**Hand-over after the visit: small servo axis**

The customer builds packaging and pick-and-place machines. They need a brushless AC servo motor for short belt and screw axes. It must know its position over many turns after a power cut, since homing now costs them production. No holding brake is needed.

- **Volume:** 10,000 a year.
- **Rating:** 230 V class. 1.61 N m lasting at stall, 4.74 N m peak, 620 W at 6000 rpm, in 40 °C air, bolted to the machine.
- **Amplifier (theirs, fixed):** 325 V DC link, 4 A rms lasting, 13 A peak. It reads Hiperface feedback and trips on a 140 °C PTC thermistor. They want the winding at 125 °C or less at rated load.
- **Smoothness:** cogging at most 0.04 N m peak to peak.
- **Mounting:** IEC 60072 FF75 on a 70 mm square pad: pilot 60 j6, 2.5 high, four M5 bolts on a 75 mm circle, put in from the motor's side. Shaft end 11 k6 × 23, 4 mm key, M4 centre hole.
- **Shaft load:** 250 N sideways at the middle of the shaft end and 100 N along it, either way. 15,000 running hours at a mean of 3000 rpm.
- **Cables:** their M23 power and 17-way M23 signal plugs, leaving forwards or backwards as the machine needs.
- **Room:** 160 mm behind the mounting face, with the motor's own connectors turned either way; 125 mm high over the connectors. At most 2.3 kg, as some axes carry the motor.
- **Environment:** IP50 as delivered. Washdown users must be able to get IP66 by adding a shaft seal only. Storage down to −30 °C.
- **Cost:** 240 euros at the works, with feedback and connectors.

We have our own winding, machining, press and assembly shops. Regular suppliers cover castings of all kinds, forgings, mouldings, sheet metal, profiles, powder metal, rubber, springs, circuit boards and standard parts.

## Design

**Getting the torque out of a 70 mm square**

The frame is fixed at 70 mm, so I start with the largest core that leaves a sound wall. A 62 mm bore leaves 4 mm of housing at the flats. With a 33 mm air-gap bore and a 50 mm stack, 1.61 N m asks for a shear of 1.61 / (½π × 0.033² × 0.050) = 19 kPa. That is reasonable for a closed motor without a fan.

A distributed winding would run smoothly, but its heads cross each other and need about 10 mm more at each end. The connectors, turned backwards, would then end about 165 mm behind the face, against 160 allowed. I take twelve slots with one coil on each tooth, and eight poles. A needle winder lays these coils straight into the stack.

Each tooth carries 49 turns of 0.56 mm wire, with four coils in series in a phase: 196 turns. At 0.32 mWb a tooth, the torque constant is 1.5 × 4 × 196 × 0.00032 × 1.41 = 0.53 N m per ampere. The magnet stagger described below takes about 3 % of that, so I count on 0.50. Stall then needs 3.2 A, and the peak about 11 A with some saturation. Back-EMF at 6000 rpm is 0.50 × 628 / 1.73 = 181 V between phases, against about 230 V from the link. Sixty turns would give 222 V and leave almost nothing for the winding's own drop. Forty would need about 13 A at peak, which is all that the amplifier gives.

Heat sets the rating. At stall the copper loses 3 × 3.2² × 2.4 ohm = 74 W. At 6000 rpm I expect 30 W in copper, 30 W in iron and 13 W in magnets, sleeve and bearings. With an estimated 1.05 K/W to air and machine, both cases put the winding near 117 °C. That figure depends on filled epoxy cast under vacuum round the winding heads and through the slots.

The field alternates at 400 Hz, so the sheet matters. 0.35 mm sheet would run cooler, but it takes 143 sheets instead of 100, a closer die and dearer strip. The cost aim decides for M400-50A at 0.5 mm, stamped in a progressive die and bonded by its own coating. The grade only promises its loss at 50 Hz, so I order the strip with a limit of 35 W/kg at 1.0 T and 400 Hz, which the parts list doesn't name yet. The teeth, 0.20 kg, work at 1.45 T and the other 0.24 kg at about 1.2 T. By the square of the flux density that equals 0.77 kg at 1.0 T, or 27 W, and leaves 3 W of the 30 for what stamping adds.

Folded PPSU film lines each slot, and an extruded PPSU wedge closes its mouth and parts the two coils. One PPS moulding serves both ends of the stack. At the rear it also carries 24 terminal pins and a ring-shaped board that joins the coils. The board gets 70 µm copper and a high-Tg laminate, because it lies in the resin with the coils.

**A rotor that doesn't cog**

Twelve slots and eight poles cog 24 times a turn, every 15°. Skewed magnets would cancel this but are dear to grind. I use two rows of plain arcs set 7.5° apart. Each row sits on its own sintered hub, and a keyway in the shaft sets its angle. A one-piece rotor would mean turning the whole shaft from bar over 25 mm thick, and milling the ribs that place the magnets.

At 6000 rpm a 4.7 g magnet pulls outwards with 0.0047 × 0.0143 × 628² = 27 N, which the glue holds easily: it is 0.15 MPa, and structural adhesives bear several MPa when hot. A 0.2 mm stainless sleeve goes over the magnets as a second hold. It leaves an air gap of 0.5 mm. Rotor and stack may stand 0.08 and 0.12 mm off centre at worst, so they don't touch. Brass rings at both ends are drilled for balance.

**Shaft and bearings**

The 250 N acts 24 mm ahead of the front bearing's centre, and the bearings stand 80.5 mm apart. The front one carries 250 × 104.5 / 80.5 = 325 N and the rear one 75 N. With 100 N of thrust and the preload added, I reckon an equivalent load of about 440 N. A 6201, rated at about 6.9 kN, lasts (6900/440)³ million turns, or some 21,000 h at 3000 rpm. The slimmer 6001, rated at about 5.1 kN, would last only about 9,000 h under the same load.

The front bearing locates the shaft both ways. Its outer ring sits between a shoulder and a retaining ring, with a picked shim that takes up the end play. From −30 to 100 °C the aluminium grows about 0.12 mm more than the steel between the bearings. The rear 6000 therefore slides in its seat against a wave spring of 45 N.

The shaft is C45, turned and ground. Bending stress is highest at the relief under the front bearing's rear edge: 5.6 N m on 11.6 mm gives 37 MPa. Peak torque gives 39 MPa in the 8.5 mm circle left beside the drive keyway. Notches and the M4 hole may treble these, to about 110 and 120 MPa. C45 lastingly bears about 250 MPa in reversed bending and 150 MPa in reversed torsion.

**The shell, and bolts that go in from behind**

A steel housing would add about 0.6 kg and break the mass limit. A die-cast aluminium barrel needs draft along 83 mm, and boring that away opens the porous inside of the casting. An extruded 6063 profile has no draft: it is sawn, bored and milled. Corner pockets 18 mm across and 40.5 mm long let the M5 bolts and their washers in behind the flange. They leave 1.5 mm to the stator bore and only 0.9 mm to the flange screws' threads.

The end bells and the encoder cover have shapes that only a casting gives cheaply. At 10,000 a year dies pay, so they are die-cast in A380, and the bells are machined at their fits. O-rings seal both spigots, the rear bell's screws and the connector seats, and a gasket seals the cover. A 25 mm recess in front of the bearing takes a stock 12 × 25 × 5 lip seal.

**Feedback and cables at the back**

The encoder is a bought 36 mm multi-turn unit, drawn into a 1:3 taper in the shaft. Bolted down rigidly, its bearings would fight ours over every hundredth of run-out. A thin spring frame holds its case against turning and gives in the other directions.

Straight M23 receptacles with plugs and cables on top would pass 125 mm. I buy angled ones whose heads turn through 180°. Three phase leads run down through a grommet to a latching plug on the stator, and the earth lead goes to a lug on the rear bell. Eight signal leads go to the encoder and two to the thermistor. Power lies on one side of the encoder and signals on the other. No lead crosses a turning part except at the connector heads, where the grommets confine the twist to the leads above them.

**Putting it together**

The wound stator goes into the warm housing from the rear, over a dowel that sets its angle, and is potted there. The rotor is pressed into the front bearing and enters from the front on a fixture, because the magnets pull hard. The rear bell follows, then the connectors and plugs, the encoder and the cover. The cover's four long screws pass through the rear bell into the housing, but the bell has four screws of its own. Someone changing an encoder doesn't disturb the bearing.

**Check against the brief**

- **Torque, power and current:** to be tested; I calculate 3.2 A lasting and about 11 A peak.
- **Winding at 125 °C:** about 117 °C calculated; to be tested. This is the tightest margin, and a poor lot of sheet could take it to about 127 °C. The strip's loss limit at 400 Hz is there to keep such lots out, and may make it dearer; the 8 °C left must cover any error in the 1.05 K/W. The board may reach 147 °C at the thermistor's trip, against its Tg of 170 °C.
- **Cogging:** about 0.025 N m estimated; to be tested.
- **Mounting, shaft end, multi-turn Hiperface feedback, thermistor, and plugs leaving either way:** met, with a pilot 60 j6 × 2.5, four 5.8 mm holes on 75 mm, a shaft end 11 k6 × 23 with 4 mm key and M4 thread, a Hiperface multi-turn unit, a 140 °C PTC and heads that turn 180°.
- **Shaft loads:** met for strength. Reversing thrust of 100 N beats the spring, so the shaft floats by an estimated 0.15 mm. This stays open: the customer must say whether their screw axes allow it. If not, the spring must exceed 100 N, which would load the bearings all the time, and their life must be reckoned anew.
- **Bearing life:** about 21,000 h calculated for fatigue, against 15,000; to be tested. The grease's life at running temperature must still be worked out with the bearing maker.
- **Length:** met. The body is 140 mm, and the connectors turned backwards reach 145, of 160 allowed.
- **Height:** met, 110 mm of 125.
- **Mass:** met, about 2.0 kg of 2.3.
- **IP50, IP66 with the seal, and −30 °C storage:** to be tested.
- **Cost:** not costed; suppliers' prices and our shop hours must be summed against the 240 euros before release. The 0.5 mm sheet, die castings, sintered hubs and needle-wound coils serve it. The folded slot liners are the item I am least sure of.

One warning goes to the user: blows on the shaft can break the encoder's disc. Pulleys are to be drawn on with the M4 thread, never hammered.

design.py (build123d, millimetres) builds the pieces and their assembly, and ends with product, the parts list, where each made piece names the folder of its shop programs. Its other words: bodies: what moves as one, the first standing still; joins: how the copies of a body hold; joints: a tree, each at 0 in the pose drawn; holds_by: the pair that keeps a setting, or hand, or load; flexible: thin and springy; cables: drawn only; order: each copy with the way it comes from, and how far; show: about six seconds of the product at work; stands: false if it is held, hung or bolted down; mounted: what a wall, door or bench holds; in_place: wound, tied or threaded where it sits; yearly: how many are made in a year; spec: the ratings, loads, sizes and flows of such a product; drives: what moves each axis; tools: tool points with their payload; tolerances: datums, sizes and fits that matter, by piece. Part 1 of 2:

FILE: design.py
"""Brushless AC servo motor, 70 mm frame: 230 V, 0.62 kW at 6000 rpm, 1.61 N m at stall, multi-turn encoder, no brake.

The mounting face is y = 0 and the shaft points to -y. Pieces on the motor's axis are built along z,
which points to the rear, with y up; their angles count as seen from the rear.
"""
from math import cos, hypot, lcm, radians, sin, tan

from build123d import *


# Frame
FRAME = 70
AXIS_HEIGHT = FRAME / 2
FRAME_R = 7
LENGTH = 140
LEAD_IN = 0.4
CAST_FILLET = 0.8
DRAFT_OUT, DRAFT_IN, DRAFT_HUB = 1.5, 2, 3.5
M3_CLEAR, M4_CLEAR, M2_5_CLEAR = 3.4, 4.5, 2.9

# Front end bell: IEC 60072 flange FF75
FLANGE_T, FLANGE_R = 9, 6
PILOT_D, PILOT_H = 60, 2.5
MOUNT_PCD, MOUNT_D = 75, 5.8
SEAL_D = 25
SEAL_LEAD, SEAL_SEAT, SEAL_STOP_D = 0.8, 5.9, 23.4  # its lead-in, and the step that keeps it off the circlip
FRONT_SCREW_PCD, FRONT_SCREW_ANGLE, FRONT_SCREW_L = 70, 30, 12
COUNTERBORE_D, COUNTERBORE_DEPTH = 8, 4.4
FRONT_BEARING = (12, 32, 10)  # 6201: bore, outside, width
FRONT_BEARING_Y, FRONT_SEAT_D = 7.5, FRONT_BEARING[1] - 0.02
FRONT_LANDS, REAR_LANDS = (18.4, 25.8), (15.1, 21)  # the rings' shoulders
BEARING_SEAL = (16.2, 27.4, 0.8)  # bore, outside, thickness
SEAL_SUNK, BALL_D, BALLS = 0.2, 6, 7
CLIP_D, CLIP_T, CLIP_GROOVE_W = 33.7, 1.2, 1.3  # DIN 472 32 x 1.2
SHIM_BORE, SHIM_T, SHIM_PLAY = 22, 0.3, 0.2  # DIN 988 22 x 32, between the bearing and its retaining ring
CLIP_Y = FRONT_BEARING_Y + FRONT_BEARING[2] + SHIM_T
CLIP_GROOVE = (CLIP_Y + CLIP_T - CLIP_GROOVE_W, CLIP_Y + CLIP_T)
FRONT_HUB_D, FRONT_HUB_END = 38, 20
TROUGH_R, TROUGH_FLOOR = (20.2, 27), 1.5
RIB_T, RIB_COUNT, RIB_TOP = 2.5, 4, 8.5
CORING_D, CORING_DEPTH = 5.4, 6

# Spigots of both end bells
SPIGOT_L, SPIGOT_PLAY = 3.5, 0.03
CORD, GROOVE_W, GROOVE_DEPTH, GROOVE_LAND = 1, 1.4, 0.75, 1  # O-ring and its groove

# Housing
HOUSING_L = 83
FRONT_BORE, STATOR_BORE = 61, 62
TIE_PCD, PORT_D = 84, 3.3
TIE_SCREW_L, TIE_THREAD_L = 50, 10
POCKET_PCD, POCKET_D, POCKET_L, POCKET_BLEND = 83, 18, 40.5, 1  # room for M5 bolts with ISO 7089 washers
SEAM = 0.4
DOWEL_D, DOWEL_L, DOWEL_Y, DOWEL_PRESS = 3, 5, 72, 0.02  # clocks the stator from below
FRONT_THREAD_L, FRONT_DRILL_L = 9.5, 12
BELL_SCREW_PCD, BELL_SCREW_ANGLE, BELL_SCREW_L = 72, 37, 12
BELL_THREAD_L, BELL_DRILL_L = 8.5, 10.5
SCREW_RING, SCREW_RECESS_D, SCREW_RECESS_DEPTH = (4, 1.5), 7, 1.2  # an O-ring round each end bell screw

# Stator: 12 slots; sizes along a tooth count from the axis
SLOTS, SHEETS, SHEET_T = 12, 100, 0.5
STACK_Y, STACK_L = 27, SHEETS * SHEET_T  # stacked to length within 0.25, with a sheet more or fewer
STACK_END = STACK_Y + STACK_L
SHEET_D, AIR_BORE = STATOR_BORE - 0.06, 33
TOOTH_W, TOOTH_TIP, TOOTH_ROOT, SLOT_MOUTH, SLOT_R = 4.4, 17.4, 27.5, 2, 0.3
HALF_PITCH = 180 / SLOTS
NOTCH_W, NOTCH_FLOOR = DOWEL_D + 0.1, 29.8  # runs over the housing's dowel
PEG_D, PEG_H, PEG_PLAY, STACK_PEG_ANGLES, BOARD_PEG_ANGLE = 1.3, 1.5, 0.15, (30, 150), 270  # insulators and board fit one way

# Winding: liner, cuff and wedge each give 2.5 of creepage to the core, and the potting fills it
LINER_T, LINER_R, LINER_FOOT, LINER_CUFF = 0.25, 0.3, 3.6, 2.25  # folded film
LINER_L = STACK_L + 2 * LINER_CUFF
WEDGE_T, WEDGE_STEM, WEDGE_END, WEDGE_PLAY = 1.05, 0.8, 28, 0.05
COIL_START, COIL_END = TOOTH_TIP + LINER_T + WEDGE_T + 2 * WEDGE_PLAY, TOOTH_ROOT - LINER_T - 0.05
NEEDLE_GAP, WIRE_D, TURNS = 1.4, 0.56, 49  # 0.62 over the enamel: the turns fill 58 % of the 25 mm2 beside the needle's lane
INSULATOR_D, INSULATOR_T, CAP_START, CAP_H, CAP_R = 60.6, 1.5, 17, 3.5, 1
INNER_LIP, OUTER_LIP, BOARD_SEAT = (17.2, 1.5, 3.6, 5.6), (27.55, 2.2, 10, 5.5), (27.8, 1.7, 4.4, 8.2)  # start, thick, wide, high
TERMINAL_R, TERMINAL_ANGLE, TERMINAL_D, TERMINAL_L, TERMINAL_SUNK = 28.9, HALF_PITCH / 2, 1, 7, 2.8  # two pins a tooth
BAND_D, BAND_T, BAND_L = STATOR_BORE - 0.05, 0.25, 10.5  # lines the housing round the terminals and the board
FRONT_POTTING, HUB_ROOM, REAR_POTTING = 10, 0.5, 11.1  # heights over the stack's ends, and the room left round the bearing hub

# Connection board, and its two plugs
BOARD_D, BOARD_BORE, BOARD_T, TAIL = 61, 33.6, 1, 0.5
BOARD_Y = STACK_END + BOARD_SEAT[3]
HOLE_PLAY = 0.3  # of a pin in the board
SENSOR_R, SENSOR_ANGLE, SENSOR_LIFT, SENSOR_LEG, SENSOR_PITCH = 20.2, 90, 7, 0.3, 1.3  # lies across a coil's head
SENSOR_D, SENSOR_L, SENSOR_SHIFT = 2.2, 10, 2  # its insulating sleeve, which keeps clear of its header's tails
HEADER_R, HEADER_T, HEADER_H, HEADER_WALL, HEADER_DEPTH, HEADER_PIN = 21, 5.2, 10, 0.9, 7, 0.7
PHASE_HEADER, SENSOR_HEADER = (3, 3, 67.5), (2, 2.5, 104)  # ways, pitch, angle
PIN_CRANK, PHASE_CRANKS, SENSOR_CRANKS = 1.4, (0, 180, 0), (180, 180)  # the tails of U, V and W stand staggered for creepage
CRIMP_D, CRIMP_L, CRIMP_SUNK, CRIMP_GRIP = 1.9, 11, 2.5, 5  # a plug's contacts, and how far the pins enter them
GRIP_T, GRIP_H, LATCH_W, LATCH_T, LATCH_BARB, PLUG_PLAY = 4.4, 7, 3, 0.8, 0.6, 0.1

# Rotor: 8 poles in two rows, which stand half a cogging period apart
POLES, ROWS, HUB_L = 8, 2, 25.4
STAGGER = 180 / lcm(SLOTS, POLES)
ROW_ANGLES = (0, 180 + STAGGER)  # each row's key, counted from the drive key
HUB_D, HUB_BORE, HUB_RIB_W, HUB_RIB_H = 25.4, 14, 2.6, 0.8
HUB_KEY_W, HUB_KEY_L, HUB_KEY_SUNK, HUB_KEYWAY_W, HUB_KEYWAY_DEPTH = 3, 12, 1.8, 3.05, 1.4  # DIN 6885 A
GLUE_GAP, MAGNET_T, MAGNET_GAP = 0.05, 3, 2.8
MAGNET_D = HUB_D + 2 * (GLUE_GAP + MAGNET_T)
RING_D, RING_T = 31.2, 4
SLEEVE_D, SLEEVE_T, SLEEVE_L = 32, 0.2, 55
ROTOR_MID = STACK_Y + STACK_L / 2
HUB_Y = ROTOR_MID - HUB_L
ROW_MIDS = [HUB_Y + (row + 0.5) * HUB_L for row in range(ROWS)]

# Shaft: IEC 60072 end 11 k6 x 23 with a DIN 6885 key and an M4 centre hole
SHAFT_D, SHAFT_L = 11, 23
KEY_W, KEY_L, KEYWAY_DEPTH, KEY_ANGLE = 4, 16, 2.5, 163
KEY_PRESS = 0.03  # P9
SHAFT_CLIP_D, SHAFT_CLIP_T, SHAFT_GROOVE_W, SHAFT_CLIP_ANGLE = 11.5, 1, 1.1, 168  # DIN 471 12 x 1
SHAFT_GROOVE_Y = FRONT_BEARING_Y - SHAFT_GROOVE_W
END_THREAD_L, END_DRILL_L = 10, 13
COLLAR_D, NECK_D, SHAFT_END = 16, 12.5, 102
BEARING_PRESS, HUB_PLAY = 0.01, 0.02  # hubs and rings slide on and are bonded
RELIEF_W, HUB_RELIEF_W, RELIEF_DEPTH = 2, 1, 0.2  # DIN 509 E 0.4 x 0.2, shorter under the balance ring
TAPER_D, TAPER_TIP, TAPER_L = 7, 5.5, 4.5  # the encoder's 1:3 taper
TAPER_HOLE_L, DRAW_THREAD_L, DRAW_DRILL_L = 5.5, 14, 16.5

# Rear end bell
BELL_Y, BELL_L, BELL_TAPER = FLANGE_T + HOUSING_L, 31, 0.5
SEAT_STOCK = 0.8  # the top is cast higher and milled level for the receptacles
WEB_T, WALL, TOP_WALL, BOSS_R = 5, 3, 4.5, 4.5
SPOT_FACE_D, SPOT_FACE = 6, WEB_T - 0.3  # under the end bell screws' heads
REAR_BEARING = (10, 26, 8)  # 6000
REAR_BEARING_Y, FLOAT_PLAY = 89, 0.02
SPRING_ROOM, SPRING_D, SPRING_BORE, SPRING_T, SPRING_PRELOAD = 2, 25.5, 20, 0.3, 0.15
SEAT_FLOOR = REAR_BEARING_Y - BELL_Y + REAR_BEARING[2] + SPRING_ROOM
REAR_HUB_D, REAR_HUB_END, REAR_HOLE_D, SPIGOT_BORE = 32, 9.5, 16, 56.5
WINDOW_R, WINDOW_W, WINDOW_ANGLES, WINDOW_DRAFT = 22, 9, (54, 112), 4.5  # the stator's headers stand in it
STUD_R, STUD_D, STUD_TOP = 23, 6.5, 12.5
EARTH_ANGLE, EARTH_R = 300, 25
STUD_THREAD_L, STUD_DRILL_L = 6.5, 7.5
GROMMET_D, GROMMET_L, GROMMET_HEAD, GROMMET_BORE = 13, 3.5, (15, 1.2), 4.2  # the plugs pass its hole; its bore grips the leads
SEAT_THREAD_L, SEAT_DRILL_L = 4.3, 5.2
SEAT_RIB_R, SEAT_RIB_DEPTH = 2.6, 6.4  # ribs that keep the receptacles' screw holes blind

# Encoder
ENCODER_D, ENCODER_L, ENCODER_PCD, ENCODER_PAD = 36, 30, 28, 1
TETHER_T, TETHER_BEAM, TETHER_SPAN, TETHER_PAD_R = 0.3, 0.6, 24.2, 3
TETHER_WINDOW, TETHER_BORE, TETHER_CORNER = 3.8, 13, 0.8
ENCODER_Y = BELL_Y + STUD_TOP + TETHER_T
DRAW_SCREW_L, DRAW_SCREW_Y = 40, 130
PLUG, PLUG_Z, PLUG_SUNK, PLUG_PITCH, PLUG_ANGLE = (7, 12, 3.5), 24, 12.5, 1.25, 120
SMALL_SCREW_L, WASHER_T, LUG_T, LUG_L, LUG_ANGLE = 6, 0.4, 0.8, 12, 15
PHASE_WIRE, SIGNAL_WIRE = 1.8, 1.1  # 0.75 and 0.25 mm2 in PTFE
LEAD_RUN, EARTH_RUN = 25, 28.6  # where the leads turn under the grommets, and where the earth lead follows the wall
POWER_DROPS = (160, 340, 70, 250)  # where the three phases and earth lie round the grommet's bore
PHASE_LOOP, SENSOR_LOOP = (23, 22.4, 121.5), (-14.5, 20, 115.5)  # the far corners of the loops that let the plugs come out

# Encoder cover
COVER_Y = BELL_Y + BELL_L
COVER_L, COVER_END_T, COVER_EDGE_R = LENGTH - COVER_Y, 2.5, 2
GASKET_T, REBATE_DEPTH, REBATE_LAND = 1.5, 1.2, 1.1
HEAD_ROOM_R, HEAD_ROOM_DEPTH, COVER_BOSS_R = 3.9, 4.5, 5.7
TAB_W, TAB_T, TAB_H, TAB_PLAY = 6, 1.6, 2, 0.25

# M23 x 1 angled receptacles; depths count from the mouth
SOCKET_X, SOCKET_Y, SOCKET_H, SOCKET_REACH = 14, 104.5, 26.5, 40.5
BASE_W, BASE_T, BASE_PITCH = 25, 2.5, 19.8
TURRET_D, TURRET_H = 24.6, 12
BASE_RING, WIRE_HOLE_D = (16, 1.5), 14
ELBOW_D, ELBOW_BACK_D, ELBOW_FRONT, ELBOW_COLLAR, ELBOW_BACK = 26, 24.6, 23.5, 10, 12
CREST_W, CREST_H = 10.4, 13.2
ELBOW_BORE, ELBOW_SWING = 18, SOCKET_X - 0.2
SWIVEL_D, SWIVEL_L, SWIVEL_WIRE = 18, 6, 1  # the neck on which an elbow turns, and its snap ring
BARREL_D, BARREL_L, BARREL_SPIGOT = 23, SOCKET_REACH - ELBOW_FRONT, (21, 7)
POWER_BORE, FEEDBACK_BORE, BORE_DEPTH, LINER_DEPTH = 20.6, 19.6, 10, 0.4
INSERT_D, INSERT_DEPTH, INSERT_L = 16.4, 8, 17
POWER_PINS = [(6, -0.5), (3, 4.6), (-3, 4.6), (-6, -0.5)]
BRAKE_WAYS = [(0, 0), (4.4, -4), (1.6, -5.7), (-1.6, -5.7), (-4.4, -4)]
SIGNAL_RINGS = ((6, 11, 270), (3, 5, 90))  # radius, ways, first angle; one more way lies in the middle
SIGNAL_FITTED = (0, 10, 9, 8, 7, 6, 13, 12, 3, 4)  # the last two are the thermistor's
PIN_DEPTH, PIN_L = 1.8, 24


def polar(r, angle):
    return r * cos(radians(angle)), r * sin(radians(angle))


def lean(height, angle):
    """What a face gains or loses over a height at a draft angle."""
    return height * tan(radians(angle))


def four(pcd, angle):
    return [polar(pcd / 2, angle + 90 * k) for k in range(4)]


def on_header(header, at=(0, 0)):
    """A place on the board, given outward and along from a header's middle."""
    spot = Vector(HEADER_R + at[0], at[1]).rotate(Axis.Z, header[2])
    return spot.X, spot.Y


def header_ways(header):
    ways, pitch, _ = header
    return [(0, (way - (ways - 1) / 2) * pitch) for way in range(ways)]


def header_tails(header, cranks):
    return [(PIN_CRANK * cos(radians(crank)), along) for (_, along), crank in zip(header_ways(header), cranks)]


MOUNT_HOLES = four(MOUNT_PCD, 45)
FRONT_SCREWS = four(FRONT_SCREW_PCD, FRONT_SCREW_ANGLE)
TIE_SCREWS = four(TIE_PCD, 45)
POCKETS = four(POCKET_PCD, 45)
BELL_SCREWS = [polar(BELL_SCREW_PCD / 2, side + way * BELL_SCREW_ANGLE) for side in (0, 180) for way in (-1, 1)]
TETHER_STUDS = [(STUD_R, 0), (-STUD_R, 0)]
ENCODER_SCREWS = [(0, ENCODER_PCD / 2), (0, -ENCODER_PCD / 2)]
EARTH_STUD = polar(EARTH_R, EARTH_ANGLE)
BASE_SCREWS = [(i * BASE_PITCH / 2, j * BASE_PITCH / 2) for i in (-1, 1) for j in (-1, 1)]
SIGNAL_WAYS = [polar(r, first + 360 * k / ways) for r, ways, first in SIGNAL_RINGS for k in range(ways)] + [(0, 0)]
SIGNAL_PINS = [SIGNAL_WAYS[k] for k in SIGNAL_FITTED]
TEETH = [2 * HALF_PITCH * k for k in range(SLOTS)]
TERMINALS = [polar(TERMINAL_R, tooth + side * TERMINAL_ANGLE) for tooth in TEETH for side in (-1, 1)]
STACK_PEGS = [polar(TERMINAL_R, angle) for angle in STACK_PEG_ANGLES]
BOARD_PEG = polar(BOARD_SEAT[0] + BOARD_SEAT[1] / 2, BOARD_PEG_ANGLE)
SENSOR_LEGS = [polar(SENSOR_R + side * SENSOR_PITCH / 2, SENSOR_ANGLE) for side in (-1, 1)]
PHASE_TAILS, SENSOR_TAILS = header_tails(PHASE_HEADER, PHASE_CRANKS), header_tails(SENSOR_HEADER, SENSOR_CRANKS)
CRIMP_TOP = HEADER_H + GRIP_H - CRIMP_SUNK
ON_BASE = (Align.CENTER, Align.CENTER, Align.MIN)


def half_section(*points):
    """A sketch of (radius, z) points, to be revolved about z."""
    with BuildSketch(Plane.XZ) as section:
        with BuildLine():
            Polyline(*points, close=True)
        make_face()
    return section.sketch


def ring_section(bore, outside, length, edge=0, start=0):
    with BuildSketch(Plane.XZ) as section:
        with Locations((bore / 2, start)):
            Rectangle((outside - bore) / 2, length, align=Align.MIN)
        if edge:
            chamfer(section.vertices(), edge)
    return section.sketch


def frame_outline(z, inset=0, corner=FRAME_R, crown=0):
    """The motor's rounded square at z, drawn in by inset, with its top raised by crown."""
    with BuildSketch(Plane.XY.offset(z)) as outline:
        with Locations((0, crown / 2)):
            RectangleRounded(FRAME - 2 * inset, FRAME - 2 * inset + crown, corner - inset)
    return outline.sketch


def chamber_outline(z, boss=BOSS_R, ribs=False):
    """The encoder chamber at the cover's joint, with a boss in each corner; the end bell has ribs under the receptacles' screws too."""
    with BuildSketch(Plane.XY.offset(z)) as outline:
        with Locations((0, (WALL - TOP_WALL) / 2)):
            Rectangle(FRAME - 2 * WALL, FRAME - WALL - TOP_WALL)
        with Locations(TIE_SCREWS):
            Circle(boss, mode=Mode.SUBTRACT)
        if ribs:
            with Locations((0, FRAME / 2 - SEAT_RIB_DEPTH + SEAT_RIB_R)):
                SlotCenterToCenter(2 * SOCKET_X - BASE_PITCH, 2 * SEAT_RIB_R, mode=Mode.SUBTRACT)
                with GridLocations(2 * SOCKET_X + BASE_PITCH, 0, 2, 1):
                    Circle(SEAT_RIB_R, mode=Mode.SUBTRACT)
        fillet([v for v in outline.vertices() if abs(v.X) > SOCKET_X - BASE_PITCH / 2 + 0.01 and abs(abs(v.Y) - TIE_SCREWS[0][1]) > 0.01], 2.5)
    return outline.sketch


def tapped_hole(d, pitch, thread, drilled):
    """A blind tapped hole that goes down from z = 0."""
    core = (d - pitch) / 2
    with BuildPart() as hole:
        revolve(half_section((0, 0), (d / 2, 0), (d / 2, -thread), (core, -thread), (core, -drilled), (0, -drilled - lean(core, 20))), Axis.Z)
    return hole.part


def spigot_points(d, face, way):
    """A spigot with its O-ring groove and lead-in, from the face that it stands on to its tip."""
    r, root = d / 2, d / 2 - GROOVE_DEPTH
    steps = [(r, 0), (r, GROOVE_LAND), (root, GROOVE_LAND), (root, GROOVE_LAND + GROOVE_W), (r, GROOVE_LAND + GROOVE_W),
             (r, SPIGOT_L - LEAD_IN), (r - LEAD_IN, SPIGOT_L)]
    return [(radius, face + way * z) for radius, z in steps]


def seal_recess_points():
    """From the pilot's face to the step on which the lip seal stops."""
    return [(SEAL_D / 2 + lean(SEAL_LEAD, 20), -PILOT_H), (SEAL_D / 2, SEAL_LEAD - PILOT_H), (SEAL_D / 2, SEAL_SEAT), (SEAL_STOP_D / 2, SEAL_SEAT)]


def front_trough(top):
    """The cored room between the front bell's hub and spigot, up to z = top, less its ribs."""
    inner, outer = TROUGH_R
    spread = lean(top - TROUGH_FLOOR, DRAFT_HUB)
    with BuildPart() as trough:
        revolve(half_section((inner, TROUGH_FLOOR), (outer, TROUGH_FLOOR), (outer + spread, top), (inner - spread, top)), Axis.Z)
        for k in range(RIB_COUNT):
            with BuildSketch(Plane.YZ.rotated((0, 0, 45 + 360 * k / RIB_COUNT))) as rib:
                Trapezoid(RIB_T + 2 * lean(RIB_TOP, DRAFT_HUB), RIB_TOP, 90 - DRAFT_HUB, align=(Align.CENTER, Align.MIN))
                fillet(rib.vertices().group_by(Axis.Y)[-1], 1)
            extrude(amount=FRAME / 2, mode=Mode.SUBTRACT)
        corners = [e for f in trough.faces().filter_by(GeomType.CONE) + trough.faces().group_by(Axis.Z)[0] for e in f.edges()]
        fillet([e for e in set(corners) if e.bounding_box().max.Z < RIB_TOP + 0.1], CAST_FILLET)
    return trough.part


def coring_pin():
    with BuildPart() as pin:
        Cone(CORING_D / 2 - lean(CORING_DEPTH, 4), CORING_D / 2 + lean(1, 4), CORING_DEPTH + 1, align=ON_BASE)
        fillet(pin.edges().sort_by(Axis.Z)[0], CAST_FILLET)
    return pin.part


def make_front_end_bell():
    seat, (seat_end, groove_end) = FRONT_SEAT_D / 2, CLIP_GROOVE
    spigot_end = FLANGE_T + SPIGOT_L
    with BuildPart() as bell:
        extrude(frame_outline(0, corner=FLANGE_R), FLANGE_T, taper=DRAFT_OUT)
        # pilot, spigot and bearing hub
        revolve(half_section((0, -PILOT_H), (PILOT_D / 2 - LEAD_IN, -PILOT_H), (PILOT_D / 2, LEAD_IN - PILOT_H), (PILOT_D / 2, FLANGE_T),
                             *spigot_points(FRONT_BORE - SPIGOT_PLAY, FLANGE_T, 1), (FRONT_HUB_D / 2, spigot_end),
                             (FRONT_HUB_D / 2, FRONT_HUB_END - LEAD_IN), (FRONT_HUB_D / 2 - LEAD_IN, FRONT_HUB_END), (0, FRONT_HUB_END)), Axis.Z)
        add(front_trough(spigot_end + 1), mode=Mode.SUBTRACT)
        # seal recess, bearing seat and the retaining ring's groove
        revolve(half_section((0, -PILOT_H), *seal_recess_points(), (SEAL_STOP_D / 2, FRONT_BEARING_Y), (seat, FRONT_BEARING_Y), (seat, seat_end),
                             (CLIP_D / 2, seat_end), (CLIP_D / 2, groove_end), (seat, groove_end),
                             (seat, FRONT_HUB_END - LEAD_IN), (seat + LEAD_IN, FRONT_HUB_END), (0, FRONT_HUB_END)), Axis.Z, mode=Mode.SUBTRACT)
        # the thick place across each corner from its screw is cored out from the back
        with Locations([(y, x, FLANGE_T - CORING_DEPTH) for x, y in FRONT_SCREWS]):
            add(coring_pin(), mode=Mode.SUBTRACT)
        with Locations(MOUNT_HOLES):
            Hole(MOUNT_D / 2)
        with Locations([Location(at, (180, 0, 0)) for at in FRONT_SCREWS]):
            CounterBoreHole(M4_CLEAR / 2, COUNTERBORE_D / 2, COUNTERBORE_DEPTH)
    return bell.part


def make_housing():
    front, rear, shoulder = FRONT_BORE / 2, STATOR_BORE / 2, STACK_Y - FLANGE_T
    with BuildPart() as housing:
        extrude(frame_outline(0), HOUSING_L)
        chamfer(housing.edges().group_by(Axis.Z)[0], SEAM)
        # the stator stops on the shoulder; both mouths lead an O-ring in
        revolve(half_section((0, 0), (front + LEAD_IN, 0), (front, 2 * LEAD_IN), (front, shoulder), (rear, shoulder),
                             (rear, HOUSING_L - 2 * LEAD_IN), (rear + LEAD_IN, HOUSING_L), (0, HOUSING_L)), Axis.Z, mode=Mode.SUBTRACT)
        # corner pockets for the mounting bolts, and the tie screws' ports that open into them
        with BuildPart(mode=Mode.PRIVATE) as pocket:
            Cylinder(POCKET_D / 2, POCKET_L, align=ON_BASE)
            fillet(pocket.edges().sort_by(Axis.Z)[-1], POCKET_BLEND)
        with Locations(POCKETS):
            add(pocket.part, mode=Mode.SUBTRACT)
        with Locations(TIE_SCREWS):
            Hole(PORT_D / 2)
        with Locations(Plane((0, -FRAME / 2, DOWEL_Y - FLANGE_T), z_dir=(0, -1, 0))):
            Hole((DOWEL_D - DOWEL_PRESS) / 2, DOWEL_L)
        with Locations([(*at, HOUSING_L) for at in TIE_SCREWS]):
            Hole(2, TIE_THREAD_L)
        with Locations([Location(at, (180, 0, 0)) for at in FRONT_SCREWS]):
            add(tapped_hole(4, 0.7, FRONT_THREAD_L, FRONT_DRILL_L), mode=Mode.SUBTRACT)
        with Locations([(*at, HOUSING_L) for at in BELL_SCREWS]):
            add(tapped_hole(3, 0.5, BELL_THREAD_L, BELL_DRILL_L), mode=Mode.SUBTRACT)
            Hole(SCREW_RECESS_D / 2, SCREW_RECESS_DEPTH)
    return housing.part


def make_dowel():
    with BuildPart() as dowel:
        Cylinder(DOWEL_D / 2, DOWEL_L, align=ON_BASE)
        chamfer(dowel.edges().filter_by(GeomType.CIRCLE), 0.3)
    return dowel.part


def rear_bell_shell(stock=0):
    """The rear end bell's cast faces; stock lies on the ends that are cut afterwards."""
    slope = BELL_TAPER / BELL_L
    hub, tip = REAR_HUB_D / 2, -SPIGOT_L - stock
    with BuildPart() as shell:
        loft([frame_outline(z, (BELL_L - z) * slope, crown=SEAT_STOCK) for z in (-stock, BELL_L + stock)], ruled=True)
        extrude(chamber_outline(BELL_L, ribs=True), WEB_T - BELL_L, taper=DRAFT_IN, mode=Mode.SUBTRACT)
        if stock:
            extrude(chamber_outline(BELL_L, ribs=True), stock, mode=Mode.SUBTRACT)
        with Locations((0, 0, WEB_T)):
            Cone(hub, hub - lean(REAR_HUB_END - WEB_T, 5), REAR_HUB_END - WEB_T, align=ON_BASE)
            with Locations(*TETHER_STUDS, EARTH_STUD):
                Cone(STUD_D / 2 + lean(STUD_TOP - WEB_T, DRAFT_HUB), STUD_D / 2 - lean(stock, DRAFT_HUB), STUD_TOP + stock - WEB_T, align=ON_BASE)
        fillet(shell.edges().filter_by_position(Axis.Z, WEB_T - 0.01, WEB_T + 0.01), CAST_FILLET)
        # spigot and the hub's front half
        flare, outside = lean(-tip, 5), STATOR_BORE / 2 + stock
        revolve(half_section((0, 1), (0, tip), (hub - flare, tip), (hub, 0), (SPIGOT_BORE / 2, 0), (SPIGOT_BORE / 2 + flare, tip),
                             (outside, tip), (outside + flare, 0), (outside + flare, 1)), Axis.Z)
        if stock:
            revolve(half_section((hub, 0), (SPIGOT_BORE / 2, 0), (SPIGOT_BORE / 2 + flare, tip), (hub - flare, tip)), Axis.Z, mode=Mode.SUBTRACT)
        roots = shell.edges().filter_by(GeomType.CIRCLE).filter_by_position(Axis.Z, -0.01, 0.01)
        fillet(roots.filter_by(lambda e: hub - 0.1 < e.radius < SPIGOT_BORE / 2 + 0.1), CAST_FILLET)
        # window for the stator's headers
        with BuildSketch():
            SlotArc(Edge.make_circle(WINDOW_R, Plane.XY, *WINDOW_ANGLES), WINDOW_W)
        extrude(amount=WEB_T + 1, taper=-WINDOW_DRAFT, mode=Mode.SUBTRACT)
    return shell.part


def make_rear_end_bell():
    seat = (REAR_BEARING[1] + FLOAT_PLAY) / 2
    top = Plane((0, FRAME / 2, SOCKET_Y - BELL_Y), x_dir=(1, 0, 0), z_dir=(0, 1, 0))
    with BuildPart() as bell:
        add(rear_bell_shell())
        split(bisect_by=top, keep=Keep.BOTTOM)
        revolve(half_section((FRAME, 0), *spigot_points(STATOR_BORE - SPIGOT_PLAY, 0, -1), (FRAME, -SPIGOT_L)), Axis.Z, mode=Mode.SUBTRACT)
        revolve(half_section((0, -SPIGOT_L), (seat + LEAD_IN, -SPIGOT_L), (seat, LEAD_IN - SPIGOT_L), (seat, SEAT_FLOOR),
                             (REAR_HOLE_D / 2, SEAT_FLOOR), (REAR_HOLE_D / 2, REAR_HUB_END), (0, REAR_HUB_END)), Axis.Z, mode=Mode.SUBTRACT)
        with Locations(TIE_SCREWS):
            Hole(M4_CLEAR / 2)
        with Locations([(*at, BELL_L) for at in BELL_SCREWS]):
            CounterBoreHole(M3_CLEAR / 2, SPOT_FACE_D / 2, BELL_L - SPOT_FACE)
        with Locations([(*at, STUD_TOP) for at in TETHER_STUDS]):
            add(tapped_hole(2.5, 0.45, STUD_THREAD_L, STUD_DRILL_L), mode=Mode.SUBTRACT)
        with Locations((*EARTH_STUD, STUD_TOP)):
            add(tapped_hole(3, 0.5, STUD_THREAD_L, STUD_DRILL_L), mode=Mode.SUBTRACT)
        # the receptacles' seats
        with Locations(top), Locations((-SOCKET_X, 0), (SOCKET_X, 0)):
            CounterBoreHole(GROMMET_D / 2, GROMMET_HEAD[0] / 2, GROMMET_HEAD[1], TOP_WALL + 2)
            with Locations(BASE_SCREWS):
                add(tapped_hole(2.5, 0.45, SEAT_THREAD_L, SEAT_DRILL_L), mode=Mode.SUBTRACT)
    return bell.part


def make_encoder_cover():
    floor, head_seat = COVER_L - COVER_END_T, COVER_L - HEAD_ROOM_DEPTH
    inside = FRAME / 2 - WALL
    with BuildPart() as cover:
        extrude(frame_outline(0), COVER_L, taper=DRAFT_IN)
        fillet(cover.edges().group_by(Axis.Z)[-1], COVER_EDGE_R)
        extrude(chamber_outline(0, COVER_BOSS_R), floor, taper=2.5, mode=Mode.SUBTRACT)
        fillet(cover.edges().filter_by_position(Axis.Z, floor - 0.01, floor + 0.01), CAST_FILLET)
        # the gasket's rebate: the rim seats metal on metal
        extrude(frame_outline(0, REBATE_LAND), REBATE_DEPTH, taper=5, mode=Mode.SUBTRACT)
        # three ribs end in tabs that centre the cover in the end bell
        with BuildSketch(Plane.XY.offset(floor)):
            with PolarLocations(inside - 1, 3, 180, 270):
                RectangleRounded(3.2, TAB_W + 1.5, 1.2)
        extrude(amount=REBATE_DEPTH - floor, taper=2.5)
        with BuildSketch(Plane.XY.offset(REBATE_DEPTH)):
            with PolarLocations(inside - TAB_PLAY - TAB_T / 2, 3, 180, 270):
                RectangleRounded(TAB_T, TAB_W, 0.6)
        extrude(amount=-REBATE_DEPTH - TAB_H, taper=4)
        # room for the tie screws' heads
        with BuildSketch(Plane.XY.offset(head_seat)):
            with PolarLocations(0, 4), Locations(Vector(TIE_SCREWS[0]) - (HEAD_ROOM_R, HEAD_ROOM_R)):
                RectangleRounded(4 * HEAD_ROOM_R, 4 * HEAD_ROOM_R, HEAD_ROOM_R, align=Align.MIN)
        extrude(amount=HEAD_ROOM_DEPTH, taper=-DRAFT_HUB, mode=Mode.SUBTRACT)
        with Locations(TIE_SCREWS):
            Cone(M4_CLEAR / 2 + lean(head_seat, DRAFT_IN), M4_CLEAR / 2, head_seat, align=ON_BASE, mode=Mode.SUBTRACT)
    return cover.part


def make_cover_gasket():
    with BuildPart() as gasket:
        extrude(frame_outline(0, REBATE_LAND + 0.2), GASKET_T)
        extrude(chamber_outline(0), GASKET_T, mode=Mode.SUBTRACT)
        with Locations(TIE_SCREWS):
            Hole(M4_CLEAR / 2)
    return gasket.part


def make_lead_grommet():
    """Threaded on a receptacle's leads before they are crimped, and shut in by its flange: the swivel twists only what lies above it."""
    head, neck = GROMMET_HEAD[0] / 2, -GROMMET_HEAD[1]
    with BuildPart() as grommet:
        revolve(half_section((GROMMET_BORE / 2, 0), (head, 0), (head, neck), (GROMMET_D / 2, neck), (GROMMET_D / 2, LEAD_IN - GROMMET_L),
                             (GROMMET_D / 2 - LEAD_IN, -GROMMET_L), (GROMMET_BORE / 2, -GROMMET_L)), Axis.Z)
    return grommet.part


def make_stator_lamination():
    with BuildPart() as lamination:
        with BuildSketch() as sheet:
            Circle(SHEET_D / 2)
            RegularPolygon(TOOTH_ROOT, SLOTS, major_radius=False, rotation=HALF_PITCH, mode=Mode.SUBTRACT)
            with PolarLocations(TOOTH_ROOT, SLOTS):
                Rectangle(TOOTH_ROOT - AIR_BORE / 2, TOOTH_W, align=(Align.MAX, Align.CENTER))
            RegularPolygon(TOOTH_TIP, SLOTS, major_radius=False, rotation=HALF_PITCH)
            Circle(AIR_BORE / 2, mode=Mode.SUBTRACT)
            with PolarLocations(TOOTH_TIP, SLOTS, HALF_PITCH):
                Rectangle(4, SLOT_MOUTH, mode=Mode.SUBTRACT)
            fillet([v for v in sheet.vertices() if hypot(v.X, v.Y) < TOOTH_ROOT + 2 and abs(v.Y) > 0.01], SLOT_R)
            with Locations((0, -SHEET_D / 2)):
                RectangleRounded(NOTCH_W, SHEET_D - 2 * NOTCH_FLOOR, SLOT_R, mode=Mode.SUBTRACT)
            with Locations(STACK_PEGS):
                Circle((PEG_D + PEG_PLAY) / 2, mode=Mode.SUBTRACT)
        extrude(amount=SHEET_T)
    return lamination.part


def liner_corners():
    """The middle of the liner's wall at its edges and corners: under a tooth's tip, up its side and along the yoke. The slot lies along x."""
    foot, side, floor = TOOTH_TIP + LINER_T / 2, (TOOTH_W + LINER_T) / 2, TOOTH_ROOT - LINER_T / 2
    half = [Vector(at).rotate(Axis.Z, -HALF_PITCH) for at in ((foot, LINER_FOOT), (foot, side), (floor, side))]
    return [*((p.X, p.Y) for p in half), (floor / cos(radians(HALF_PITCH)), 0), *((p.X, -p.Y) for p in half[::-1])]


def make_slot_liner():
    with BuildPart() as liner:
        with BuildLine() as wall:
            FilletPolyline(*liner_corners(), radius=LINER_R + LINER_T / 2)
        with BuildSketch(Plane(wall.wire() @ 0, x_dir=(0, 0, 1), z_dir=wall.wire() % 0)):
            Rectangle(LINER_L, LINER_T, align=(Align.MIN, Align.CENTER))
        sweep(path=wall.wire())
    return liner.part


def make_slot_wedge():
    """Slid in after winding: its head laps the liner's feet and shuts the slot's mouth, and its stem parts the two phases."""
    under, side = TOOTH_TIP + LINER_T + WEDGE_PLAY, TOOTH_W / 2 + LINER_T + WEDGE_PLAY
    half = [Vector(at).rotate(Axis.Z, -HALF_PITCH) for at in ((under, side), (under + WEDGE_T, side))]
    ridge = [(along / cos(radians(HALF_PITCH)), 0) for along in (under, under + WEDGE_T)]
    with BuildPart() as wedge:
        with BuildSketch() as section:
            Polygon(ridge[0], *half, ridge[1], *((p.X, -p.Y) for p in half[::-1]), align=None)
            with Locations((WEDGE_END, 0)):
                Rectangle(WEDGE_END - ridge[0][0] - WEDGE_T / 2, WEDGE_STEM, align=(Align.MAX, Align.CENTER))
            fillet(section.vertices(), LINER_R)
        extrude(amount=LINER_L)
    return wedge.part


def make_winding_insulator():
    with BuildPart() as insulator:
        with BuildSketch():
            Circle(INSULATOR_D / 2)
            RegularPolygon(TOOTH_ROOT, SLOTS, major_radius=False, rotation=HALF_PITCH, mode=Mode.SUBTRACT)
            # the lower flat passes the housing's dowel, and the upper one leaves room for the gate's vestige
            Rectangle(2 * INSULATOR_D, 2 * NOTCH_FLOOR, mode=Mode.INTERSECT)
        extrude(amount=INSULATOR_T)
        # each tooth has a rounded cap between two lips that keep the turns on; the outer one carries the terminals and the board
        with BuildPart(mode=Mode.PRIVATE) as bobbin:
            with BuildSketch(Plane.YZ.offset(CAP_START)) as cap:
                Rectangle(TOOTH_W, CAP_H, align=(Align.CENTER, Align.MIN))
                fillet(cap.vertices().group_by(Axis.Y)[-1], CAP_R)
            extrude(amount=TERMINAL_R - CAP_START)
            for start, thick, wide, high in (INNER_LIP, OUTER_LIP, BOARD_SEAT):
                with BuildSketch(), Locations((start + thick / 2, 0)):
                    RectangleRounded(thick, wide, 0.45 * thick)
                extrude(amount=high, taper=0.6)
        with PolarLocations(0, SLOTS):
            add(bobbin.part)
        with Locations([(*at, OUTER_LIP[3]) for at in TERMINALS]):
            Hole(TERMINAL_D / 2, TERMINAL_SUNK)
        with Locations((*BOARD_PEG, BOARD_SEAT[3]), *(Location(at, (180, 0, 0)) for at in STACK_PEGS)):
            Cone(PEG_D / 2, PEG_D / 2 - lean(PEG_H, 5), PEG_H, align=ON_BASE)
    return insulator.part


def make_terminal_pin():
    with BuildPart() as pin:
        Cylinder(TERMINAL_D / 2, TERMINAL_L, align=ON_BASE)
        chamfer(pin.edges().sort_by(Axis.Z)[-1], 0.3)
    return pin.part


def make_stator_coil():
    """The turns on one tooth as one body, about the stack's middle; the winder wraps each end round its terminal pin"""
    wide, long, corner = TOOTH_W + 2 * LINER_T, STACK_L + 2 * CAP_H, CAP_R + LINER_T
    wrap = STACK_L / 2 + OUTER_LIP[3] + 1.5 * WIRE_D
    with BuildPart() as coil:
        for along in (COIL_START, COIL_END):
            build = lean(along, HALF_PITCH) - (NEEDLE_GAP + wide) / 2
            with BuildSketch(Plane.YZ.offset(along)):
                RectangleRounded(wide + 2 * build, long + 2 * build, corner + build)
        loft(ruled=True)
        with BuildSketch(Plane.YZ):
            RectangleRounded(wide, long, corner)
        extrude(amount=TOOTH_ROOT, mode=Mode.SUBTRACT)
        with Locations([(*at, wrap) for at in TERMINALS[:2]]):
            Cylinder(TERMINAL_D / 2 + WIRE_D, 2 * WIRE_D)
            Cylinder(WIRE_D / 2, TERMINAL_R - COIL_END, rotation=(0, -90, 0), align=ON_BASE)
            Cylinder(TERMINAL_D / 2, 2 * WIRE_D, mode=Mode.SUBTRACT)
    return coil.part


def make_connection_board():
    with BuildPart() as board:
        with BuildSketch():
            Circle(BOARD_D / 2)
            Circle(BOARD_BORE / 2, mode=Mode.SUBTRACT)
        extrude(amount=BOARD_T)
        tails = [on_header(header, at) for header, places in ((PHASE_HEADER, PHASE_TAILS), (SENSOR_HEADER, SENSOR_TAILS)) for at in places]
        for places, d in ((TERMINALS, TERMINAL_D), (tails, HEADER_PIN), (SENSOR_LEGS, SENSOR_LEG), ([BOARD_PEG], PEG_D)):
            with Locations(places):
                Hole((d + HOLE_PLAY) / 2)
    return board.part


def make_thermistor():
    """The bead in its sleeve lies along y, with its legs up through the board."""
    with BuildPart() as bead:
        with Locations((0, -SENSOR_SHIFT)):
            Cylinder(SENSOR_D / 2, SENSOR_L, rotation=(90, 0, 0))
        fillet(bead.edges().filter_by(GeomType.CIRCLE), 0.4 * SENSOR_D)
        with GridLocations(SENSOR_PITCH, 0, 2, 1):
            Cylinder(SENSOR_LEG / 2, BOARD_SEAT[3] - SENSOR_LIFT + BOARD_T + TAIL, align=ON_BASE)
    return bead.part


def header_width(header):
    ways, pitch, _ = header
    return ways * pitch + 2.4


def header_mouth(header, play=0):
    """The room in a header, keyed by a cut corner."""
    with BuildSketch(Plane.XY.offset(HEADER_H)) as outline:
        Rectangle(HEADER_T - 2 * (HEADER_WALL + play), header_width(header) - 2 * (HEADER_WALL + play))
        chamfer(outline.vertices().sort_by(Axis((0, 0, 0), (1, 1, 0)))[0], 1.2)
    return outline.sketch


def make_header_pin():
    """Cranked in the header's floor, with its tail toward x."""
    knee = (HEADER_H - HEADER_DEPTH) / 2
    with BuildPart() as pin:
        with BuildLine(Plane.XZ) as path:
            FilletPolyline((PIN_CRANK, -BOARD_T - TAIL), (PIN_CRANK, knee), (0, knee), (0, CRIMP_TOP - CRIMP_L + CRIMP_GRIP), radius=0.6)
        with BuildSketch(Plane.XY.offset(-BOARD_T - TAIL)), Locations((PIN_CRANK, 0)):
            Circle(HEADER_PIN / 2)
        sweep(path=path.wire())
    return pin.part


def make_crimp_contact():
    with BuildPart() as contact:
        Cylinder(CRIMP_D / 2, CRIMP_L, align=(Align.CENTER, Align.CENTER, Align.MAX))
        with Locations(Location((0, 0, -CRIMP_L), (180, 0, 0))):
            Hole(HEADER_PIN / 2, CRIMP_GRIP + 0.5)
    return contact.part


def pin_places(header, cranks):
    return [Location(way, crank) for way, crank in zip(header_ways(header), cranks)]


def make_header(header, cranks):
    """Stands on the board, with the latch's ramp toward x."""
    wall, catch = HEADER_T / 2, HEADER_H - 2.5
    with BuildPart() as socket:
        Box(HEADER_T, header_width(header), HEADER_H, align=ON_BASE)
        extrude(header_mouth(header), -HEADER_DEPTH, mode=Mode.SUBTRACT)
        with BuildSketch(Plane.XZ):
            Polygon((wall, catch), (wall + LATCH_BARB, catch), (wall, HEADER_H - 0.5), align=None)
        extrude(amount=LATCH_W / 2, both=True)
        with Locations(pin_places(header, cranks)):
            add(make_header_pin(), mode=Mode.SUBTRACT)
    return socket.part


def make_header_plug(header):
    """About its header's origin, with its latch hooked under the ramp."""
    hook, arm = HEADER_T / 2 + PLUG_PLAY, HEADER_T / 2 + LATCH_BARB + PLUG_PLAY
    catch, back = HEADER_H - 2.5 - PLUG_PLAY, HEADER_H + GRIP_H
    with BuildPart() as plug:
        extrude(header_mouth(header, PLUG_PLAY), PLUG_PLAY - HEADER_DEPTH)
        with Locations((0, 0, HEADER_H)):
            Box(GRIP_T, header_width(header) - 1.4, GRIP_H, align=ON_BASE)
        with BuildSketch(Plane.XZ):
            Polygon((hook, catch), (arm, catch - 1.5), (arm + LATCH_T, catch - 1.5), (arm + LATCH_T, back), (arm, back), (arm, back - 2.5),
                    (0, back - 2.5), (0, back - 3.5), (arm, back - 3.5), (arm, catch), align=None)
        extrude(amount=LATCH_W / 2, both=True)
        with Locations(header_ways(header)):
            Hole(CRIMP_D / 2)
    return plug.part


def make_insulating_band():
    with BuildPart() as band:
        revolve(ring_section(BAND_D - 2 * BAND_T, BAND_D, BAND_L), Axis.Z)
    return band.part


def potting(outline, inserts):
    """Resin cast round a winding head, from the stack's end; what runs on between the tooth caps and through the slots isn't drawn"""
    with BuildPart() as resin:
        revolve(half_section((AIR_BORE / 2, 0), *outline), Axis.Z)
        revolve(ring_section(2 * CAP_START - 0.2, 2 * TERMINAL_R, CAP_H + 0.1), Axis.Z, mode=Mode.SUBTRACT)
        add(inserts, mode=Mode.SUBTRACT)
    return resin.part


def make_front_potting(insulator, coil):
    """It is stepped back round the front bearing's hub."""
    hub, low = FRONT_HUB_D / 2 + HUB_ROOM, STACK_Y - FRONT_HUB_END - HUB_ROOM
    outline = [(FRONT_BORE / 2, 0), (FRONT_BORE / 2, FRONT_POTTING), (hub + HUB_ROOM, FRONT_POTTING), (hub, low), (AIR_BORE / 2, low)]
    return potting(outline, [insulator, *(Location((0, 0, -STACK_L / 2), (180, 0, 0)) * Rotation(0, 0, angle) * coil for angle in TEETH)])


def make_rear_potting(insulator, coil, pin, thermistor):
    """It buries the board, the terminals and all solder joints; the potting tool seats on the housing's rear face and sets its height."""
    band, seat = BAND_D / 2 - BAND_T, BOARD_SEAT[3]
    outline = [(band, 0), (band, BAND_L), (STATOR_BORE / 2, BAND_L), (STATOR_BORE / 2, REAR_POTTING), (AIR_BORE / 2, REAR_POTTING)]
    with BuildPart() as board:  # solder fills its holes, and the headers stand on it
        revolve(ring_section(BOARD_BORE, BOARD_D, BOARD_T, start=seat), Axis.Z)
        for header, tails in ((PHASE_HEADER, PHASE_TAILS), (SENSOR_HEADER, SENSOR_TAILS)):
            with Locations(Location((*on_header(header), seat), header[2])):
                Box(HEADER_T, header_width(header), BOARD_T + HEADER_H, align=ON_BASE)
                with Locations(tails):
                    Cylinder(HEADER_PIN / 2, 2 * TAIL)
    return potting(outline, [insulator, *(Location((0, 0, -STACK_L / 2), angle) * coil for angle in TEETH), board.part,
                             *(Pos(*at, OUTER_LIP[3] - TERMINAL_SUNK) * pin for at in TERMINALS),
                             Location((*polar(SENSOR_R, SENSOR_ANGLE), SENSOR_LIFT), SENSOR_ANGLE) * thermistor])


def relief_points(d, shoulder, way, width=RELIEF_W):
    """A grinding relief from a seat of diameter d to the shoulder; way is the side on which the seat lies."""
    return [(d / 2, shoulder + way * width), (d / 2 - RELIEF_DEPTH, shoulder + way * width * 0.6), (d / 2 - RELIEF_DEPTH, shoulder)]


def shaft_outlines():
    """The shaft's outside from each end to the collar, as (radius, z)."""
    front_seat, rear_seat, hub_seat = FRONT_BEARING[0] + BEARING_PRESS, REAR_BEARING[0] + BEARING_PRESS, HUB_BORE - HUB_PLAY
    collar_start, collar_end = FRONT_BEARING_Y + FRONT_BEARING[2], HUB_Y - RING_T
    hub_end = HUB_Y + ROWS * HUB_L + RING_T + 1
    front = [(SHAFT_D / 2 - LEAD_IN, -SHAFT_L), (SHAFT_D / 2, LEAD_IN - SHAFT_L), (SHAFT_D / 2, 0), (front_seat / 2, 1),
             *relief_points(front_seat, collar_start, -1), (COLLAR_D / 2, collar_start)]
    rear = [(rear_seat / 2 - LEAD_IN, SHAFT_END), (rear_seat / 2, SHAFT_END - 1), *relief_points(rear_seat, REAR_BEARING_Y, 1),
            (NECK_D / 2, REAR_BEARING_Y), (NECK_D / 2, hub_end + 2), (hub_seat / 2, hub_end),
            *relief_points(hub_seat, collar_end, 1, HUB_RELIEF_W), (COLLAR_D / 2, collar_end)]
    return front, rear


def make_shaft():
    front, rear = shaft_outlines()
    roots = [front[-2], rear[4], rear[-2]]
    with BuildPart() as shaft:
        revolve(half_section((0, -SHAFT_L), *front, *rear[::-1], (0, SHAFT_END)), Axis.Z)
        fillet([e for e in shaft.edges().filter_by(GeomType.CIRCLE) if any(hypot(e.radius - r, e.arc_center.Z - z) < 0.01 for r, z in roots)], 0.4)
        revolve(ring_section(SHAFT_CLIP_D, COLLAR_D, SHAFT_GROOVE_W, start=SHAFT_GROOVE_Y), Axis.Z, mode=Mode.SUBTRACT)
        with Locations(Location((0, 0, -SHAFT_L), (180, 0, 0))):
            add(tapped_hole(4, 0.7, END_THREAD_L, END_DRILL_L), mode=Mode.SUBTRACT)
        # the encoder's taper and draw thread
        revolve(half_section((0, SHAFT_END), (TAPER_D / 2, SHAFT_END), (TAPER_TIP / 2, SHAFT_END - TAPER_L), (TAPER_TIP / 2, SHAFT_END - TAPER_HOLE_L),
                             (0, SHAFT_END - TAPER_HOLE_L - lean(TAPER_TIP / 2, 20))), Axis.Z, mode=Mode.SUBTRACT)
        with Locations((0, 0, SHAFT_END)):
            add(tapped_hole(3, 0.5, DRAW_THREAD_L, DRAW_DRILL_L), mode=Mode.SUBTRACT)
        with BuildSketch(Plane.YZ.offset(SHAFT_D / 2 - KEYWAY_DEPTH)), Locations((0, -SHAFT_L)):
            SlotCenterToCenter(2 * KEY_L, KEY_W - KEY_PRESS, rotation=90)
        extrude(amount=KEY_W, mode=Mode.SUBTRACT)
        for angle, middle in zip(ROW_ANGLES, ROW_MIDS):
            with BuildSketch(Plane.YZ.rotated((0, 0, angle)).offset(HUB_BORE / 2 - HUB_KEY_SUNK)), Locations((0, middle)):
                SlotOverall(HUB_KEY_L, HUB_KEY_W - KEY_PRESS, rotation=90)
            extrude(amount=HUB_KEY_W, mode=Mode.SUBTRACT)
    return shaft.part


def make_shaft_key():
    with BuildPart() as key:
        Box(KEY_W, KEY_W, KEY_L, align=(Align.MIN, Align.CENTER, Align.MIN))
        chamfer(key.edges().filter_by(Axis.Z), 0.2)
    return key.part


def make_hub_key():
    with BuildPart() as key:
        with BuildSketch(Plane.YZ):
            SlotOverall(HUB_KEY_L, HUB_KEY_W, rotation=90)
        extrude(amount=HUB_KEY_W)
        chamfer(key.edges().group_by(Axis.X)[-1], 0.2)
    return key.part

def hub_keyway():
    """It lies under a pole's middle, so that a hub goes on either way up."""
    with BuildSketch() as keyway:
        RectangleRounded(HUB_BORE / 2 + HUB_KEYWAY_DEPTH, HUB_KEYWAY_W, 0.15, align=(Align.MIN, Align.CENTER))
    return keyway.sketch


def rotor_hub_outline():
    """A round back iron with a low rib between each two magnets."""
    with BuildSketch() as outline:
        Circle(HUB_D / 2)
        with PolarLocations(HUB_D / 2, POLES, 180 / POLES):
            RectangleRounded(2 * HUB_RIB_H, HUB_RIB_W, 0.3)
    return outline.sketch


def make_rotor_hub():
    with BuildPart() as hub:
        extrude(rotor_hub_outline(), HUB_L)
        Hole(HUB_BORE / 2)
        chamfer(hub.edges().filter_by(GeomType.CIRCLE).filter_by(lambda e: abs(e.radius - HUB_BORE / 2) < 0.01), LEAD_IN)
        extrude(hub_keyway(), HUB_L, mode=Mode.SUBTRACT)
    return hub.part


def make_magnet():
    with BuildPart() as magnet:
        with BuildSketch():
            Polygon((0, 0), polar(MAGNET_D, -180 / POLES), polar(MAGNET_D, 180 / POLES), align=None)
            Circle(MAGNET_D / 2, mode=Mode.INTERSECT)
            Circle(MAGNET_D / 2 - MAGNET_T, mode=Mode.SUBTRACT)
            for side in (-1, 1):
                Rectangle(2 * MAGNET_D, MAGNET_GAP, rotation=side * 180 / POLES, mode=Mode.SUBTRACT)
        extrude(amount=HUB_L / 2 - 0.2, both=True)
    return magnet.part


def make_balance_ring():
    with BuildPart() as ring:
        revolve(ring_section(HUB_BORE, RING_D, RING_T, LEAD_IN), Axis.Z)
    return ring.part


def make_rotor_sleeve():
    with BuildPart() as sleeve:
        revolve(ring_section(SLEEVE_D - 2 * SLEEVE_T, SLEEVE_D, SLEEVE_L), Axis.Z)
    return sleeve.part


def make_front_bearing_ring(bore, outside):
    """A ring with its raceway and the rebates for both seals."""
    width = FRONT_BEARING[2]
    with BuildPart() as ring:
        revolve(ring_section(bore, outside, width, 0.3), Axis.Z)
        rebate = BEARING_SEAL[2] + SEAL_SUNK
        for start in (0, width - rebate):
            revolve(ring_section(*BEARING_SEAL[:2], rebate, start=start), Axis.Z, mode=Mode.SUBTRACT)
        with Locations((0, 0, width / 2)):
            Torus(sum(FRONT_LANDS) / 4, BALL_D / 2, mode=Mode.SUBTRACT)
    return ring.part


def make_front_bearing_balls():
    pitch_d = sum(FRONT_LANDS) / 2
    with BuildPart() as balls:
        revolve(ring_section(pitch_d - 2.4, pitch_d + 2.4, 1, start=-0.5), Axis.Z)  # cage
        with PolarLocations(pitch_d / 2, BALLS, 20):
            Sphere(BALL_D / 2 - 0.02)
    return balls.part


def make_front_bearing_seal():
    bore, outside, thick = BEARING_SEAL
    with BuildPart() as seal:
        revolve(half_section((bore / 2 + 0.02, 0), (outside / 2, 0), (outside / 2, thick), (bore / 2 + 1.5, thick), (bore / 2 + 0.02, thick / 2)), Axis.Z)
    return seal.part


def make_rear_bearing_inner_ring():
    bore, _, width = REAR_BEARING
    with BuildPart() as ring:
        revolve(ring_section(bore, REAR_LANDS[0], width), Axis.Z)
        with Locations((0, 0, width / 2)):
            Torus(sum(REAR_LANDS) / 4, 2.02, mode=Mode.SUBTRACT)
    return ring.part


def make_rear_bearing_outer_ring():
    _, outside, width = REAR_BEARING
    with BuildPart() as ring:
        revolve(ring_section(REAR_LANDS[0] + 0.1, outside, width, 0.3), Axis.Z)
        with Locations((0, 0, width / 2)):
            Torus(sum(REAR_LANDS) / 4, 2)
    return ring.part


def make_bearing_shim():
    """Picked from 0.2 to 0.6 thick, so that the outer ring keeps 0.05 of end play at most when its seat is warm."""
    with BuildPart() as shim:
        revolve(ring_section(SHIM_BORE, FRONT_BEARING[1] - SHIM_PLAY, SHIM_T), Axis.Z)
    return shim.part


def make_retaining_ring():
    with BuildPart() as ring:
        with BuildSketch():
            Circle(CLIP_D / 2)
            with Locations((0, 0.6)):
                Circle(CLIP_D / 2 - 2.6, mode=Mode.SUBTRACT)
            with Locations((-4.5, 12.4), (4.5, 12.4)):
                Circle(2.6)
                Circle(1.25, mode=Mode.SUBTRACT)
            Rectangle(6, CLIP_D, align=(Align.CENTER, Align.MIN), mode=Mode.SUBTRACT)
        extrude(amount=CLIP_T)
    return ring.part


def make_shaft_circlip():
    """Its gap lies on x."""
    with BuildPart() as clip:
        with BuildSketch():
            with Locations((-0.35, 0)):
                Circle(SHAFT_CLIP_D / 2 + 1.45)
            with Locations(polar(7.3, -19), polar(7.3, 19)):
                Circle(1.75)
                Circle(0.85, mode=Mode.SUBTRACT)
            Circle(SHAFT_CLIP_D / 2, mode=Mode.SUBTRACT)
            Rectangle(SHAFT_CLIP_D, 2, align=(Align.MIN, Align.CENTER), mode=Mode.SUBTRACT)
        extrude(amount=SHAFT_CLIP_T)
    return clip.part


def make_wave_spring():
    """Three waves, drawn into the bearing and the seat's floor by the preload."""
    swing = (SPRING_ROOM - SPRING_T) / 2 + SPRING_PRELOAD
    rims = [Edge.make_spline([Vector(*polar(d / 2, a), swing * cos(radians(3 * a)) - SPRING_T / 2) for a in range(0, 360, 15)],
                             periodic=True, parameters=list(range(25))) for d in (SPRING_BORE, SPRING_D)]
    with BuildPart() as spring:
        add(Solid.extrude(Face.make_surface_from_curves(*rims), (0, 0, SPRING_T)))
    return spring.part


def make_o_ring(bore, cord):
    with BuildPart() as ring:
        Torus((bore + cord) / 2, cord / 2)
    return ring.part


def make_encoder_tether():
    """A floating frame with a slender beam along each side and a screw's pad in each beam's middle. The encoder's beams give along y and the
    studs' along x, at about 70 N/mm, and all of them along the shaft; torque only pulls and pushes along them, so it is stiff against turning."""
    with BuildPart() as tether:
        with BuildSketch() as plate:
            Rectangle(2 * STUD_R + TETHER_BEAM, ENCODER_PCD + TETHER_BEAM)
            for beam, first in ((STUD_R, 0), (ENCODER_PCD / 2, 90)):
                with PolarLocations(beam - (TETHER_BEAM + TETHER_WINDOW) / 2, 2, first):
                    Rectangle(TETHER_WINDOW, TETHER_SPAN, mode=Mode.SUBTRACT)
            with Locations(*TETHER_STUDS, *ENCODER_SCREWS):
                Circle(TETHER_PAD_R)
            fillet([v for v in plate.vertices() if abs(v.Y) > 0.01], TETHER_CORNER)
        extrude(amount=TETHER_T)
        Hole(TETHER_BORE / 2)
        with Locations(*TETHER_STUDS, *ENCODER_SCREWS):
            Hole(M2_5_CLEAR / 2)
    return tether.part


def make_encoder_case():
    with BuildPart() as case:
        revolve(ring_section(10.06, ENCODER_D, ENCODER_L - ENCODER_PAD, 0.6, ENCODER_PAD), Axis.Z)
        with Locations(ENCODER_SCREWS):
            Cylinder(TETHER_PAD_R, ENCODER_PAD, align=ON_BASE)
            Hole(1.25, SMALL_SCREW_L + 1)
        # the plug's socket
        with Locations((0, 0, PLUG_Z)), PolarLocations(PLUG_SUNK, 1, PLUG_ANGLE):
            add(make_encoder_plug(), mode=Mode.SUBTRACT)
    return case.part


def make_encoder_shaft():
    """From the motor shaft's end."""
    start, end = ENCODER_Y + ENCODER_PAD - SHAFT_END, DRAW_SCREW_Y - SHAFT_END
    with BuildPart() as shaft:
        revolve(half_section((M3_CLEAR / 2, -TAPER_L), (TAPER_TIP / 2, -TAPER_L), (TAPER_D / 2, 0), (TAPER_D / 2, start),
                             (5, start), (5, end), (M3_CLEAR / 2, end)), Axis.Z)
    return shaft.part


def make_encoder_plug():
    with BuildPart() as plug:
        Box(*PLUG, align=(Align.MIN, Align.CENTER, Align.CENTER))
        with Locations((0, 0, PLUG[2] / 2)):
            Box(PLUG[0], 3, 0.8, align=(Align.MIN, Align.CENTER, Align.MIN))  # key
    return plug.part


def make_earth_lug():
    with BuildPart() as lug:
        with BuildSketch():
            Circle(3)
            Rectangle(LUG_L - 4, 3, align=(Align.MIN, Align.CENTER))
            Circle(1.6, mode=Mode.SUBTRACT)
        extrude(amount=LUG_T)
        with BuildSketch(Plane.YZ.offset(LUG_L)), Locations((0, 1.7)):
            Circle(1.6)
            Circle(0.95, mode=Mode.SUBTRACT)
        extrude(amount=-5)
    return lug.part


def make_toothed_washer():
    """DIN 6798 A 3.2, pressed flat."""
    with BuildPart() as washer:
        with BuildSketch():
            Circle(3)
            Circle(1.6, mode=Mode.SUBTRACT)
            with PolarLocations(3, 9):
                Rectangle(1.4, 0.5, mode=Mode.SUBTRACT)
        extrude(amount=WASHER_T)
    return washer.part
